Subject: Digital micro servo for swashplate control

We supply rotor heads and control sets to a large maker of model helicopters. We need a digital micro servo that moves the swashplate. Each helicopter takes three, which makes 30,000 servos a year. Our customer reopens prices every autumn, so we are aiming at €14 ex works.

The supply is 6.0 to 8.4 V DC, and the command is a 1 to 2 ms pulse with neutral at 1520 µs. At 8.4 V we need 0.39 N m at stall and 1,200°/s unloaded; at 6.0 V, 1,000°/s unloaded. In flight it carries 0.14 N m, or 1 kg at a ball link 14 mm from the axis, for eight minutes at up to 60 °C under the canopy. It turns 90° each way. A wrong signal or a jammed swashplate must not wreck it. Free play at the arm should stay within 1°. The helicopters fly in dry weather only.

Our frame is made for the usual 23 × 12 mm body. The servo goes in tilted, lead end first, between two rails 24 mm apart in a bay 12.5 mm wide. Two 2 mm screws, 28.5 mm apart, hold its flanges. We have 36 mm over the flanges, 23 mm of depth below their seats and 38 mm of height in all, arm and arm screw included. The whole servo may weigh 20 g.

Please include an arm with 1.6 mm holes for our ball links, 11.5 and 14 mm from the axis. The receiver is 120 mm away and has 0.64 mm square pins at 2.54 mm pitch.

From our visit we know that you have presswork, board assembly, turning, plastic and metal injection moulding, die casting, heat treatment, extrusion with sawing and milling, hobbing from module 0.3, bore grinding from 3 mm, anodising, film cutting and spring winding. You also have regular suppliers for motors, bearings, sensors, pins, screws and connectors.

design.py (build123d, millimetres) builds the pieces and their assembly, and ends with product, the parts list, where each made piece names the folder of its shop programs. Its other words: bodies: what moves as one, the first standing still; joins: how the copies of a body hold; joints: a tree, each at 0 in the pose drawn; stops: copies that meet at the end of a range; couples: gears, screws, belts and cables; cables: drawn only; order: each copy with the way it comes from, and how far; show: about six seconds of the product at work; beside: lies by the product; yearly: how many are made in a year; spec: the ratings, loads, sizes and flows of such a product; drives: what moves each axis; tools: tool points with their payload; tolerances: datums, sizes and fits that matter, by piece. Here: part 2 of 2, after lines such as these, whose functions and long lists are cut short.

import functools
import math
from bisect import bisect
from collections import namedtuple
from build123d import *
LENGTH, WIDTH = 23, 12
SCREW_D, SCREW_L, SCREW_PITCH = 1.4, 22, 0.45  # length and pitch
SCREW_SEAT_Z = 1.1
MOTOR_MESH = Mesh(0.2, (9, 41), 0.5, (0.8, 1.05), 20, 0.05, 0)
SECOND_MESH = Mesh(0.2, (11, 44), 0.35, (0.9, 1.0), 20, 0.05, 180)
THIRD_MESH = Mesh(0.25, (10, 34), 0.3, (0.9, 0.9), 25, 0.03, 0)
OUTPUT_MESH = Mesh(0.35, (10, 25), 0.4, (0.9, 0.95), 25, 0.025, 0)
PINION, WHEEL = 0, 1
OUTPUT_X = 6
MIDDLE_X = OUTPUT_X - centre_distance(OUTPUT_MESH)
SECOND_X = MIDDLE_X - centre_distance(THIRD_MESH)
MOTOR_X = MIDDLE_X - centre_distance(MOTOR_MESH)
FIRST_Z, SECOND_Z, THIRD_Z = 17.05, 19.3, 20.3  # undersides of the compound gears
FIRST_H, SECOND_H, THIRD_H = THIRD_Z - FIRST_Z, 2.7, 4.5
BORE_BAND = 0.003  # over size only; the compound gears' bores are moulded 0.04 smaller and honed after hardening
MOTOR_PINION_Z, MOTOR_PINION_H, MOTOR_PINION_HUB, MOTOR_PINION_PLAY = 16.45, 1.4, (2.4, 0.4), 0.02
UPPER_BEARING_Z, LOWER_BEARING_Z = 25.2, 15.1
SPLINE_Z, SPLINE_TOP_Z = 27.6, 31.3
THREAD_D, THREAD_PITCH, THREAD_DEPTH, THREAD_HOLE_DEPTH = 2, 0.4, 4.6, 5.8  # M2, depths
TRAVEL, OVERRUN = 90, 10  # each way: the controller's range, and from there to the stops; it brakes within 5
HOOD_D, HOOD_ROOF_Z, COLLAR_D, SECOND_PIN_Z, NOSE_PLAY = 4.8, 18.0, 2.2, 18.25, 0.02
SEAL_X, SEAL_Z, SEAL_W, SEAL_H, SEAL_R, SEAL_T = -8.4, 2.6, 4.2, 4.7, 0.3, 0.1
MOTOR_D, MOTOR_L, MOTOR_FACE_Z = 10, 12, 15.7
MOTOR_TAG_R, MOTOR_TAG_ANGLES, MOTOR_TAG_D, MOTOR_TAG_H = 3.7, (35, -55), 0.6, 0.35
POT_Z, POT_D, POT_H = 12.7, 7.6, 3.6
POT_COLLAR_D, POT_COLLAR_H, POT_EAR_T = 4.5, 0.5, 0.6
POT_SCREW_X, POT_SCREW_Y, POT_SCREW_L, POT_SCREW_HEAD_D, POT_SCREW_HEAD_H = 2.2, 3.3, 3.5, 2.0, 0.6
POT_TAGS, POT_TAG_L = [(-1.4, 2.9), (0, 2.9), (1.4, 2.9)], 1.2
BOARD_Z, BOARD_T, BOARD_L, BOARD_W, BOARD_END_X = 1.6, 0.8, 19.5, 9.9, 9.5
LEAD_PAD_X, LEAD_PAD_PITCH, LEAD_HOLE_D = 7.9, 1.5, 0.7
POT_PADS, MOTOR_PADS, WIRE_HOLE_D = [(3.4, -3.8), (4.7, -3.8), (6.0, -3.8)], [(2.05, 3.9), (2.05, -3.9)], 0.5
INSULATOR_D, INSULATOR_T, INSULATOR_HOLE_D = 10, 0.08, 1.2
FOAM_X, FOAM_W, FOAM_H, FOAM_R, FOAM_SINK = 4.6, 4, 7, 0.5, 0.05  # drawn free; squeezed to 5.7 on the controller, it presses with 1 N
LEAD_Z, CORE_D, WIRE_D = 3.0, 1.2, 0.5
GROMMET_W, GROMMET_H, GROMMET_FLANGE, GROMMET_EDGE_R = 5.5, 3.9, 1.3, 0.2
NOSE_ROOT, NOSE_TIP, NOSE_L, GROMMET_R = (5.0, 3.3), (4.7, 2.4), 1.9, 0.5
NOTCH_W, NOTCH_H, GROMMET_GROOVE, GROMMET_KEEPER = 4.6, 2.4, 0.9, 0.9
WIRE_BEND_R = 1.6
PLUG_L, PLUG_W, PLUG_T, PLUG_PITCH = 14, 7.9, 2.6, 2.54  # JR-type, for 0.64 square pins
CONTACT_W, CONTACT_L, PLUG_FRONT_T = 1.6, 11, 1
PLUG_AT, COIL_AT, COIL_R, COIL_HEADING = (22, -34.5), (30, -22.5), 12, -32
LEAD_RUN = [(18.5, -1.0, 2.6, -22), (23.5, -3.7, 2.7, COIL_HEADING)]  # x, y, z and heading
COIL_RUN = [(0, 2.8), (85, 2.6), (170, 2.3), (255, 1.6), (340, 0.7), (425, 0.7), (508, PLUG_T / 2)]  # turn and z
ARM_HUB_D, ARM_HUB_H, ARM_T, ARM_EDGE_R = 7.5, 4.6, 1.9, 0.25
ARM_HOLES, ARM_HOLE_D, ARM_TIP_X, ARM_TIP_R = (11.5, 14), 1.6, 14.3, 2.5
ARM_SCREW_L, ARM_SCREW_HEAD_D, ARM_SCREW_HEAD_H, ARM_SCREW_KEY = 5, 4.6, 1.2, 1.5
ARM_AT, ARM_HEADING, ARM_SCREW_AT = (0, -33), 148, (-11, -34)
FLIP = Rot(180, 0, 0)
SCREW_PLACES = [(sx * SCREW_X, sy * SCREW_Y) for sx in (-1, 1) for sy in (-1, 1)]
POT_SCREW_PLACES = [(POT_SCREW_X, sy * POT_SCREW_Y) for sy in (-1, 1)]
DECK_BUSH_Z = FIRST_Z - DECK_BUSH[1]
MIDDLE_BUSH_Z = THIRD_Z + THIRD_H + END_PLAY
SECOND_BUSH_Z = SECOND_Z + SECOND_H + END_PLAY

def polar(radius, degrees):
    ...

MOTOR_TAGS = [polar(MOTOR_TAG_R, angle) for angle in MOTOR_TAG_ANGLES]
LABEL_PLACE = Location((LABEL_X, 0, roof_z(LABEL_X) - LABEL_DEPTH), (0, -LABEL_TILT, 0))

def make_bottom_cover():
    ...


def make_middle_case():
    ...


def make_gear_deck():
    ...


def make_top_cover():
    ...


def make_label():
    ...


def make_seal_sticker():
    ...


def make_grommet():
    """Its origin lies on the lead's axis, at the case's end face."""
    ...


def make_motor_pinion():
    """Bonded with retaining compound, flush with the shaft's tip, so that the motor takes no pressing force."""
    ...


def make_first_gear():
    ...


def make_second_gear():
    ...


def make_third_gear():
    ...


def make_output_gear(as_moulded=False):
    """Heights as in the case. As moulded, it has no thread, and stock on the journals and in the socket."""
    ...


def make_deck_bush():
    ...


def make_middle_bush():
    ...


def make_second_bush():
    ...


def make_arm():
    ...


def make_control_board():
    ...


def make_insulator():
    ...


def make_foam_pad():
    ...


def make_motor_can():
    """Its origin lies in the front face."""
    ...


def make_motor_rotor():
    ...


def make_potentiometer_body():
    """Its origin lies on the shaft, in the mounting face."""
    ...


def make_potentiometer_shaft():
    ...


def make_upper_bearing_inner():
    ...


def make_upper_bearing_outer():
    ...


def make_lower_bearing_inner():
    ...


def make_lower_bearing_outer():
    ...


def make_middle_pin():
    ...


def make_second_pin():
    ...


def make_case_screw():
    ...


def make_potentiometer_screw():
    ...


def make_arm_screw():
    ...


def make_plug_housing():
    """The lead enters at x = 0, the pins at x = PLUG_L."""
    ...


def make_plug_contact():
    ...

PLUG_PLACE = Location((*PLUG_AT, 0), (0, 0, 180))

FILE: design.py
if __name__ == "__main__":
    case_screw, pot_screw, contact = make_case_screw(), make_potentiometer_screw(), make_plug_contact()
    assembly = Compound(children=[
        Pos(0, 0, 0) * make_middle_case(),  # Middle case-1
        Pos(0, 0, 0) * make_bottom_cover(),  # Bottom cover-1
        Pos(0, 0, 0) * make_top_cover(),  # Top cover-1
        Pos(0, 0, 0) * make_gear_deck(),  # Gear deck-1
        LABEL_PLACE * make_label(),  # Label-1
        Location((SEAL_X, WIDTH / 2, SEAL_Z), (-90, 0, 0)) * make_seal_sticker(),  # Seal sticker-1
        *[Pos(x, y, SCREW_SEAT_Z) * FLIP * case_screw for x, y in SCREW_PLACES],  # Case screw
        Pos(MOTOR_X, 0, MOTOR_FACE_Z) * make_motor_can(),  # Motor can-1
        Pos(MOTOR_X, 0, MOTOR_FACE_Z) * make_motor_rotor(),  # Motor rotor-1
        Pos(MOTOR_X, 0, MOTOR_FACE_Z - MOTOR_L - INSULATOR_T) * make_insulator(),  # Insulator-1
        Pos(MOTOR_X, 0, MOTOR_PINION_Z) * make_motor_pinion(),  # Motor pinion-1
        Pos(MIDDLE_X, 0, FIRST_Z) * make_first_gear(),  # First gear-1
        Pos(SECOND_X, 0, SECOND_Z) * make_second_gear(),  # Second gear-1
        Pos(MIDDLE_X, 0, THIRD_Z) * make_third_gear(),  # Third gear-1
        Pos(OUTPUT_X, 0, 0) * make_output_gear(),  # Output gear-1
        Pos(MIDDLE_X, 0, DECK_BUSH_Z) * make_middle_pin(),  # Middle pin-1
        Pos(SECOND_X, 0, SECOND_PIN_Z) * make_second_pin(),  # Second pin-1
        Pos(MIDDLE_X, 0, FIRST_Z) * FLIP * make_deck_bush(),  # Deck bush-1
        Pos(MIDDLE_X, 0, MIDDLE_BUSH_Z) * make_middle_bush(),  # Middle bush-1
        Pos(SECOND_X, 0, SECOND_BUSH_Z) * make_second_bush(),  # Second bush-1
        Pos(OUTPUT_X, 0, UPPER_BEARING_Z) * make_upper_bearing_outer(),  # Upper bearing outer-1
        Pos(OUTPUT_X, 0, UPPER_BEARING_Z) * make_upper_bearing_inner(),  # Upper bearing inner-1
        Pos(OUTPUT_X, 0, LOWER_BEARING_Z) * make_lower_bearing_outer(),  # Lower bearing outer-1
        Pos(OUTPUT_X, 0, LOWER_BEARING_Z) * make_lower_bearing_inner(),  # Lower bearing inner-1
        Pos(OUTPUT_X, 0, POT_Z) * make_potentiometer_body(),  # Potentiometer body-1
        Pos(OUTPUT_X, 0, POT_Z) * make_potentiometer_shaft(),  # Potentiometer shaft-1
        *[Pos(x, y, POT_Z - POT_EAR_T) * FLIP * pot_screw for x, y in POT_SCREW_PLACES],  # Potentiometer screw
        Pos(FOAM_X, 0, BOARD_Z + BOARD_T - FOAM_SINK) * make_foam_pad(),  # Foam pad-1
        Pos(0, 0, BOARD_Z) * make_control_board(),  # Control board-1
        Pos(LENGTH / 2, 0, LEAD_Z) * make_grommet(),  # Grommet-1
        PLUG_PLACE * make_plug_housing(),  # Plug housing-1
        *[PLUG_PLACE * Pos(PLUG_L - PLUG_FRONT_T - CONTACT_L, k * PLUG_PITCH, PLUG_T / 2) * contact for k in (-1, 0, 1)],  # Plug contact
        Pos(*ARM_AT, ARM_HUB_H) * Rot(0, 0, ARM_HEADING) * FLIP * make_arm(),  # Arm-1
        Pos(*ARM_SCREW_AT, ARM_SCREW_HEAD_H) * FLIP * make_arm_screw(),  # Arm screw-1
    ])


def lead_core(k):
    """Core k of the flat lead (-1 ground, 0 supply, 1 signal), from its pad through the grommet to its contact."""
    y = k * CORE_D
    nose_x = LENGTH / 2 + GROMMET_FLANGE + NOSE_L
    way = [([LEAD_PAD_X, k * LEAD_PAD_PITCH, LEAD_Z], 0), ([LENGTH / 2 - GROMMET_GROOVE - GROMMET_KEEPER, y, LEAD_Z], 0), ([nose_x, y, LEAD_Z], 0)]
    for x, middle_y, z, heading in LEAD_RUN:
        x_off, y_off = polar(y, heading + 90)
        way.append(([x + x_off, middle_y + y_off, z], heading))
    for turn, z in COIL_RUN:
        x_off, y_off = polar(COIL_R + y, COIL_HEADING + 90 - turn)
        way.append(([COIL_AT[0] + x_off, COIL_AT[1] + y_off, z], COIL_HEADING - turn))
    way += [([PLUG_AT[0] - depth, PLUG_AT[1] - k * PLUG_PITCH, PLUG_T / 2], 180) for depth in (0, 5)]
    return [["frame", point, [*polar(1, angle), 0]] for point, angle in way]


def pot_wire(k):
    """Wire k, from its tag round the foam pad to its pad."""
    (tag_x, tag_y), pad = POT_TAGS[k], POT_PADS[k]
    tag_z, bow_x = POT_Z - POT_H - POT_TAG_L, FOAM_X + FOAM_W + k * 1.3 * WIRE_D
    return [
        ["frame", [OUTPUT_X + tag_x, tag_y, tag_z], [0, 0, -1]],
        ["frame", [bow_x, 0, tag_z - 1.6 * WIRE_BEND_R], [0, -1, 0]],
        ["frame", [*pad, BOARD_Z + BOARD_T], [0, 0, -1]],
    ]


def motor_lead(tag, pad):
    """Out from under the motor and over a loop of slack to its pad, so that the motor may stand at any angle to the board."""
    r, side, z = WIRE_BEND_R, math.copysign(1, pad[1]), MOTOR_FACE_Z - MOTOR_L - MOTOR_TAG_H
    clear_x, loop_z = MOTOR_X + MOTOR_D / 2, z + 3 * r
    return [
        ["frame", [MOTOR_X + tag[0], tag[1], z], [1, 0, 0]],
        ["frame", [clear_x, tag[1], z], [1, 0, 0]],
        ["frame", [pad[0], pad[1] - side * 2 * r, loop_z], [0, 0, 1]],
        ["frame", [pad[0], pad[1] - side * r, loop_z + r], [0, side, 0]],
        ["frame", [*pad, loop_z], [0, 0, -1]],
        ["frame", [*pad, BOARD_Z + BOARD_T], [0, 0, -1]],
    ]


def hinge(name, x, z):
    return {"name": name, "type": "hinge", "on": "frame", "moves": name, "at": [x, 0, z], "axis": [0, 0, 1]}


def couple(follows, drive, mesh, between):
    return {"follows": follows, "drive": drive, "ratio": -mesh.teeth[WHEEL] / mesh.teeth[PINION], "between": between}


def forming_thread(length, threaded):
    return [{"male": True, "d": SCREW_D, "pitch": -SCREW_PITCH, "from": [0, 0, threaded - length], "to": [0, 0, -length]}]


MOTOR = "coreless motor 10 x 12, shaft 0.8, two leads, 8.4 V, 38000 rpm, 4.2 mN m and 2.1 A at stall"
POT = "servo potentiometer 5k linear, 7.6 mm body, 1.5 mm flatted split shaft, 220 deg"
PLUG = "JR servo plug, 3 ways at 2.54 mm, gold crimp contacts, DC supply 8.4 V 3 A"
UPPER_RACE, LOWER_RACE = "ball bearing MR85 5 x 8 x 2", "ball bearing 682X 2.5 x 6 x 1.8"
GEAR_STEEL = "alloy steel 42CrMo4"

product = {
    "name": "Digital micro servo",
    "yearly": 30000,
    "pieces": {
        "Middle case": {"folder": "middle_case", "material": "aluminium 6063-T6", "finish": "#c8174f anodised aluminium"},
        "Bottom cover": {"folder": "bottom_cover", "material": "PA6", "finish": "black plastic"},
        "Top cover": {"folder": "top_cover", "material": "PA6-GF30", "finish": "black plastic"},
        "Gear deck": {"folder": "gear_deck", "material": "PA6-GF30", "finish": "black plastic"},
        "Label": {"folder": "label", "material": "PET", "finish": "#2a2a2c plastic"},
        "Seal sticker": {"folder": "seal_sticker", "material": "PET", "finish": "white plastic"},
        "Insulator": {"folder": "insulator", "material": "PET", "finish": "white plastic"},
        "Foam pad": {"folder": "foam_pad", "material": "foam", "finish": "dark grey foam"},
        "Grommet": {"folder": "grommet", "material": "TPE", "finish": "black rubber"},
        "Motor pinion": {"folder": "motor_pinion", "material": GEAR_STEEL, "finish": "steel"},
        "First gear": {"folder": "first_gear", "material": GEAR_STEEL, "finish": "steel"},
        "Second gear": {"folder": "second_gear", "material": GEAR_STEEL, "finish": "steel"},
        "Third gear": {"folder": "third_gear", "material": GEAR_STEEL, "finish": "steel"},
        "Output gear": {"folder": "output_gear", "material": "stainless steel 420", "finish": "stainless steel"},
        "Deck bush": {"folder": "deck_bush", "material": "brass C360", "finish": "brass"},
        "Middle bush": {"folder": "middle_bush", "material": "brass C360", "finish": "brass"},
        "Second bush": {"folder": "second_bush", "material": "brass C360", "finish": "brass"},
        "Control board": {"folder": "control_board", "material": "FR4", "finish": "green plastic"},
        "Arm": {"folder": "arm", "material": "PA6-GF30", "finish": "black plastic"},
        "Motor can": {"bought": MOTOR, "material": "steel, nickel plated", "finish": "nickel", "grams": 3.8},
        "Motor rotor": {"bought": MOTOR, "material": "copper", "finish": "copper", "grams": 0.7},
        "Potentiometer body": {"bought": POT, "material": "PBT-GF30", "finish": "dark grey plastic", "grams": 0.35},
        "Potentiometer shaft": {"bought": POT, "material": "brass", "finish": "brass", "grams": 0.08},
        "Upper bearing outer": {"bought": UPPER_RACE, "material": "bearing steel 100Cr6", "finish": "steel", "grams": 0.18},
        "Upper bearing inner": {"bought": UPPER_RACE, "material": "bearing steel 100Cr6", "finish": "steel", "grams": 0.08},
        "Lower bearing outer": {"bought": LOWER_RACE, "material": "bearing steel 100Cr6", "finish": "steel", "grams": 0.14},
        "Lower bearing inner": {"bought": LOWER_RACE, "material": "bearing steel 100Cr6", "finish": "steel", "grams": 0.06},
        "Middle pin": {"bought": "needle roller 1.2 x 10, hardened and ground, sort 0 to -0.002", "material": "bearing steel 100Cr6", "finish": "steel", "grams": 0.09},
        "Second pin": {"bought": "needle roller 1 x 5.8, hardened and ground, sort 0 to -0.002", "material": "bearing steel 100Cr6", "finish": "steel", "grams": 0.04},
        "Case screw": {"bought": "thread-forming pan head screw 1.4 x 22, cross recess", "material": "steel", "finish": "blackened steel", "grams": 0.28, "threads": forming_thread(SCREW_L, 6)},
        "Potentiometer screw": {"bought": "thread-forming pan head screw 1.4 x 3.5, cross recess", "material": "steel", "finish": "zinc steel", "grams": 0.05, "threads": forming_thread(POT_SCREW_L, POT_SCREW_L)},
        "Arm screw": {"bought": "button head socket screw M2 x 5, wide head", "material": "steel", "finish": "blackened steel", "grams": 0.2,
                      "threads": [{"male": True, "d": THREAD_D, "pitch": THREAD_PITCH, "from": [0, 0, 0], "to": [0, 0, -ARM_SCREW_L]}]},
        "Plug housing": {"bought": PLUG, "material": "PBT", "finish": "black plastic", "grams": 0.25},
        "Plug contact": {"bought": PLUG, "material": "phosphor bronze", "finish": "gold", "grams": 0.06},
    },
    "tolerances": {name: {"features": [{"at": [0, 0, height / 2], "size": [0, BORE_BAND]}]} for name, height in (("First gear", FIRST_H), ("Second gear", SECOND_H), ("Third gear", THIRD_H))},
    "bodies": {
        "frame": ["Middle case-1"],
        "output": ["Output gear-1", "Upper bearing inner-1", "Lower bearing inner-1", "Potentiometer shaft-1"],
        "third gear": ["Third gear-1"],
        "second gear": ["Second gear-1"],
        "first gear": ["First gear-1"],
        "rotor": ["Motor rotor-1", "Motor pinion-1"],
    },
    "joins": [
        ["Motor pinion-1", "Motor rotor-1", "glue"],
        ["Motor can-1", "Middle case-1", "glue"],
        ["Insulator-1", "Motor can-1", "glue"],
        ["Foam pad-1", "Potentiometer body-1", "glue"],
        ["Gear deck-1", "Middle case-1", "press"],
        ["Middle pin-1", "Deck bush-1", "press"],
        ["Deck bush-1", "Gear deck-1", "press"],
        ["Second pin-1", "Gear deck-1", "press"],
        ["Middle bush-1", "Top cover-1", "press"],
        ["Second bush-1", "Top cover-1", "press"],
        ["Lower bearing outer-1", "Gear deck-1", "press"],
        ["Upper bearing outer-1", "Top cover-1", "press"],
        ["Label-1", "Top cover-1", "glue"],
        ["Seal sticker-1", "Middle case-1", "glue"],
        ["Seal sticker-1", "Bottom cover-1", "glue"],
    ],
    "joints": [
        {**hinge("output", OUTPUT_X, UPPER_BEARING_Z), "range": [-TRAVEL, TRAVEL]},
        hinge("third gear", MIDDLE_X, THIRD_Z + THIRD_H / 2),
        hinge("second gear", SECOND_X, SECOND_Z + SECOND_H / 2),
        hinge("first gear", MIDDLE_X, FIRST_Z + FIRST_H / 2),
        hinge("rotor", MOTOR_X, MOTOR_FACE_Z),
    ],
    # The stops lie beyond the controller's range. At stall the lug presses on one with 110 N, 60 MPa.
    "stops": [{"joint": "output", "at": side * (TRAVEL + OVERRUN), "between": ["Output gear-1", "Gear deck-1"]} for side in (-1, 1)],
    # At stall the last two meshes see 330 MPa in the wheels' roots and 1500 MPa on the flanks.
    # Teeth and pins run in a PTFE grease (friction 0.1), which is left undrawn
    "couples": [
        couple("third gear", "output", OUTPUT_MESH, ["Third gear-1", "Output gear-1"]),
        couple("second gear", "third gear", THIRD_MESH, ["Second gear-1", "Third gear-1"]),
        couple("first gear", "second gear", SECOND_MESH, ["First gear-1", "Second gear-1"]),
        couple("rotor", "first gear", MOTOR_MESH, ["Motor pinion-1", "First gear-1"]),
    ],
    # Geared 155 : 1, it turns 60 degrees in 0.06 s at 6.0 V and within 0.05 s at 8.4 V. A third of the stall torque is rated.
    "drives": [{"joint": "output", "by": ["Motor can-1", "Motor rotor-1"], "rated": 0.14, "peak": 0.39, "speed": 1200, "brake": False}],
    "tools": [{"on": "Output gear-1", "at": [OUTPUT_X + ARM_HOLES[-1], 0, SPLINE_TOP_Z], "payload_kg": 1}],
    # Supply: 6.0 to 8.4 V from the receiver, 2.1 A at stall, by the red and black cores (26 AWG) to J1.
    # Logic: 3.3 V, 10 mA, from the board's regulator U2 to the controller U1 and the potentiometer.
    # Command: pulses of 1 to 2 ms by the white core and R1 to U1. Cutting the supply stops the servo.
    # Motor: H-bridge Q1 to Q4 (5 A), to its two leads (30 AWG), which are soldered into the board at M1.
    # Potentiometer: three wires to J2; its wiper goes to U1's converter.
    # U1 is programmed at TP1; its firmware, which closes the loop and cuts the drive on a stall, is left out
    "cables": [
        *[{"d": CORE_D, "finish": f"{colour} plastic", "through": lead_core(k)} for k, colour in zip((-1, 0, 1), ("black", "red", "white"))],
        *[{"d": WIRE_D, "finish": f"{colour} plastic", "through": pot_wire(k)} for k, colour in enumerate(("red", "yellow", "black"))],
        *[{"d": WIRE_D, "finish": f"{colour} plastic", "through": motor_lead(tag, pad)} for tag, pad, colour in zip(MOTOR_TAGS, MOTOR_PADS, ("red", "blue"))],
    ],
    "beside": ["Arm-1", "Arm screw-1"],
    "order": [
        {"put": ["Middle case-1"]},
        {"group": "pin", "steps": [
            {"put": ["Deck bush-1"]},
            {"put": ["Middle pin-1"], "from": [0, 0, 1], "travel": 3},
        ]},
        {"group": "deck", "steps": [
            {"put": ["Gear deck-1"]},
            {"put": ["Lower bearing outer-1", "Lower bearing inner-1"], "from": [0, 0, 1], "travel": 9},
            {"put": ["@pin"], "from": [0, 0, 1], "travel": 8},
            {"put": ["Second pin-1"], "from": [0, 0, 1], "travel": 10},
        ]},
        {"put": ["@deck"], "from": [0, 0, 1], "travel": 10},
        {"group": "motor", "steps": [
            {"put": ["Motor can-1", "Motor rotor-1"]},
            {"put": ["Motor pinion-1"], "from": [0, 0, 1], "travel": 4},
            {"put": ["Insulator-1"], "from": [0, 0, -1], "travel": 4},
        ]},
        {"put": ["@motor"], "from": [0, 0, -1], "travel": 17},
        {"put": ["First gear-1"], "from": [0, 0, 1], "travel": 11},
        {"put": ["Second gear-1"], "from": [0, 0, 1], "travel": 8},
        {"put": ["Third gear-1"], "from": [0, 0, 1], "travel": 8},
        {"put": ["Output gear-1"], "from": [0, 0, 1], "travel": 13},
        {"group": "cover", "steps": [
            {"put": ["Top cover-1"]},
            {"put": ["Middle bush-1", "Second bush-1"], "from": [0, 0, -1], "travel": 10},
            {"put": ["Upper bearing outer-1", "Upper bearing inner-1"], "from": [0, 0, -1], "travel": 11},
        ]},
        # The spline enters the bearing 6 mm before home and the posts enter the cover at 3.3, ahead of the pins at 1.9 and 1.1.
        {"put": ["@cover"], "from": [0, 0, 1], "travel": 15},
        # The servo is turned over onto its top cover. Output and potentiometer both stand at mid-travel, which lines up the flats.
        {"put": ["Potentiometer body-1", "Potentiometer shaft-1"], "from": [0, 0, -1], "travel": 15},
        {"put": ["Potentiometer screw-1", "Potentiometer screw-2"], "from": [0, 0, -1], "travel": 14},
        {"put": ["Foam pad-1"], "from": [0, 0, -1], "travel": 9},
        # The wires, and the lead with the grommet threaded on it, are soldered to the board before it is laid in the cover
        {"group": "tray", "steps": [
            {"put": ["Bottom cover-1"]},
            {"put": ["Control board-1"], "from": [0, 0, 1], "travel": 5},
            {"put": ["Grommet-1"], "from": [0, 0, 1], "travel": 6},
        ]},
        {"put": ["@tray"], "from": [0, 0, -1], "travel": 6},
        {"put": [f"Case screw-{k}" for k in (1, 2, 3, 4)], "from": [0, 0, -1], "travel": 25},
        {"put": ["Label-1"], "from": [0, 0, 1], "travel": 7},
        {"put": ["Seal sticker-1"], "from": [0, 1, 0], "travel": 4},
        {"put": ["Plug housing-1"], "from": [0, 0, 1], "travel": 6},
        {"put": [f"Plug contact-{k}" for k in (1, 2, 3)], "from": [1, 0, 0], "travel": 15},
        {"put": ["Arm-1", "Arm screw-1"], "from": [0, 0, 1], "travel": 8},
    ],
    "show": [
        {"move": {"output": 60}, "seconds": 1},
        {"move": {"output": -60}, "seconds": 1.5},
        {"move": {"output": 85}, "seconds": 1.2},
        {"move": {"output": -85}, "seconds": 1.5},
        {"move": {"output": 0}, "seconds": 0.8},
    ],
    "spec": {"grams": 17.5, "volts": 8.4, "size": [None, None, SPLINE_TOP_Z], "mates": [["Output gear-1", "M2"]], "loads": [{"joint": "output", "newton_metres": 0.39}]},
}
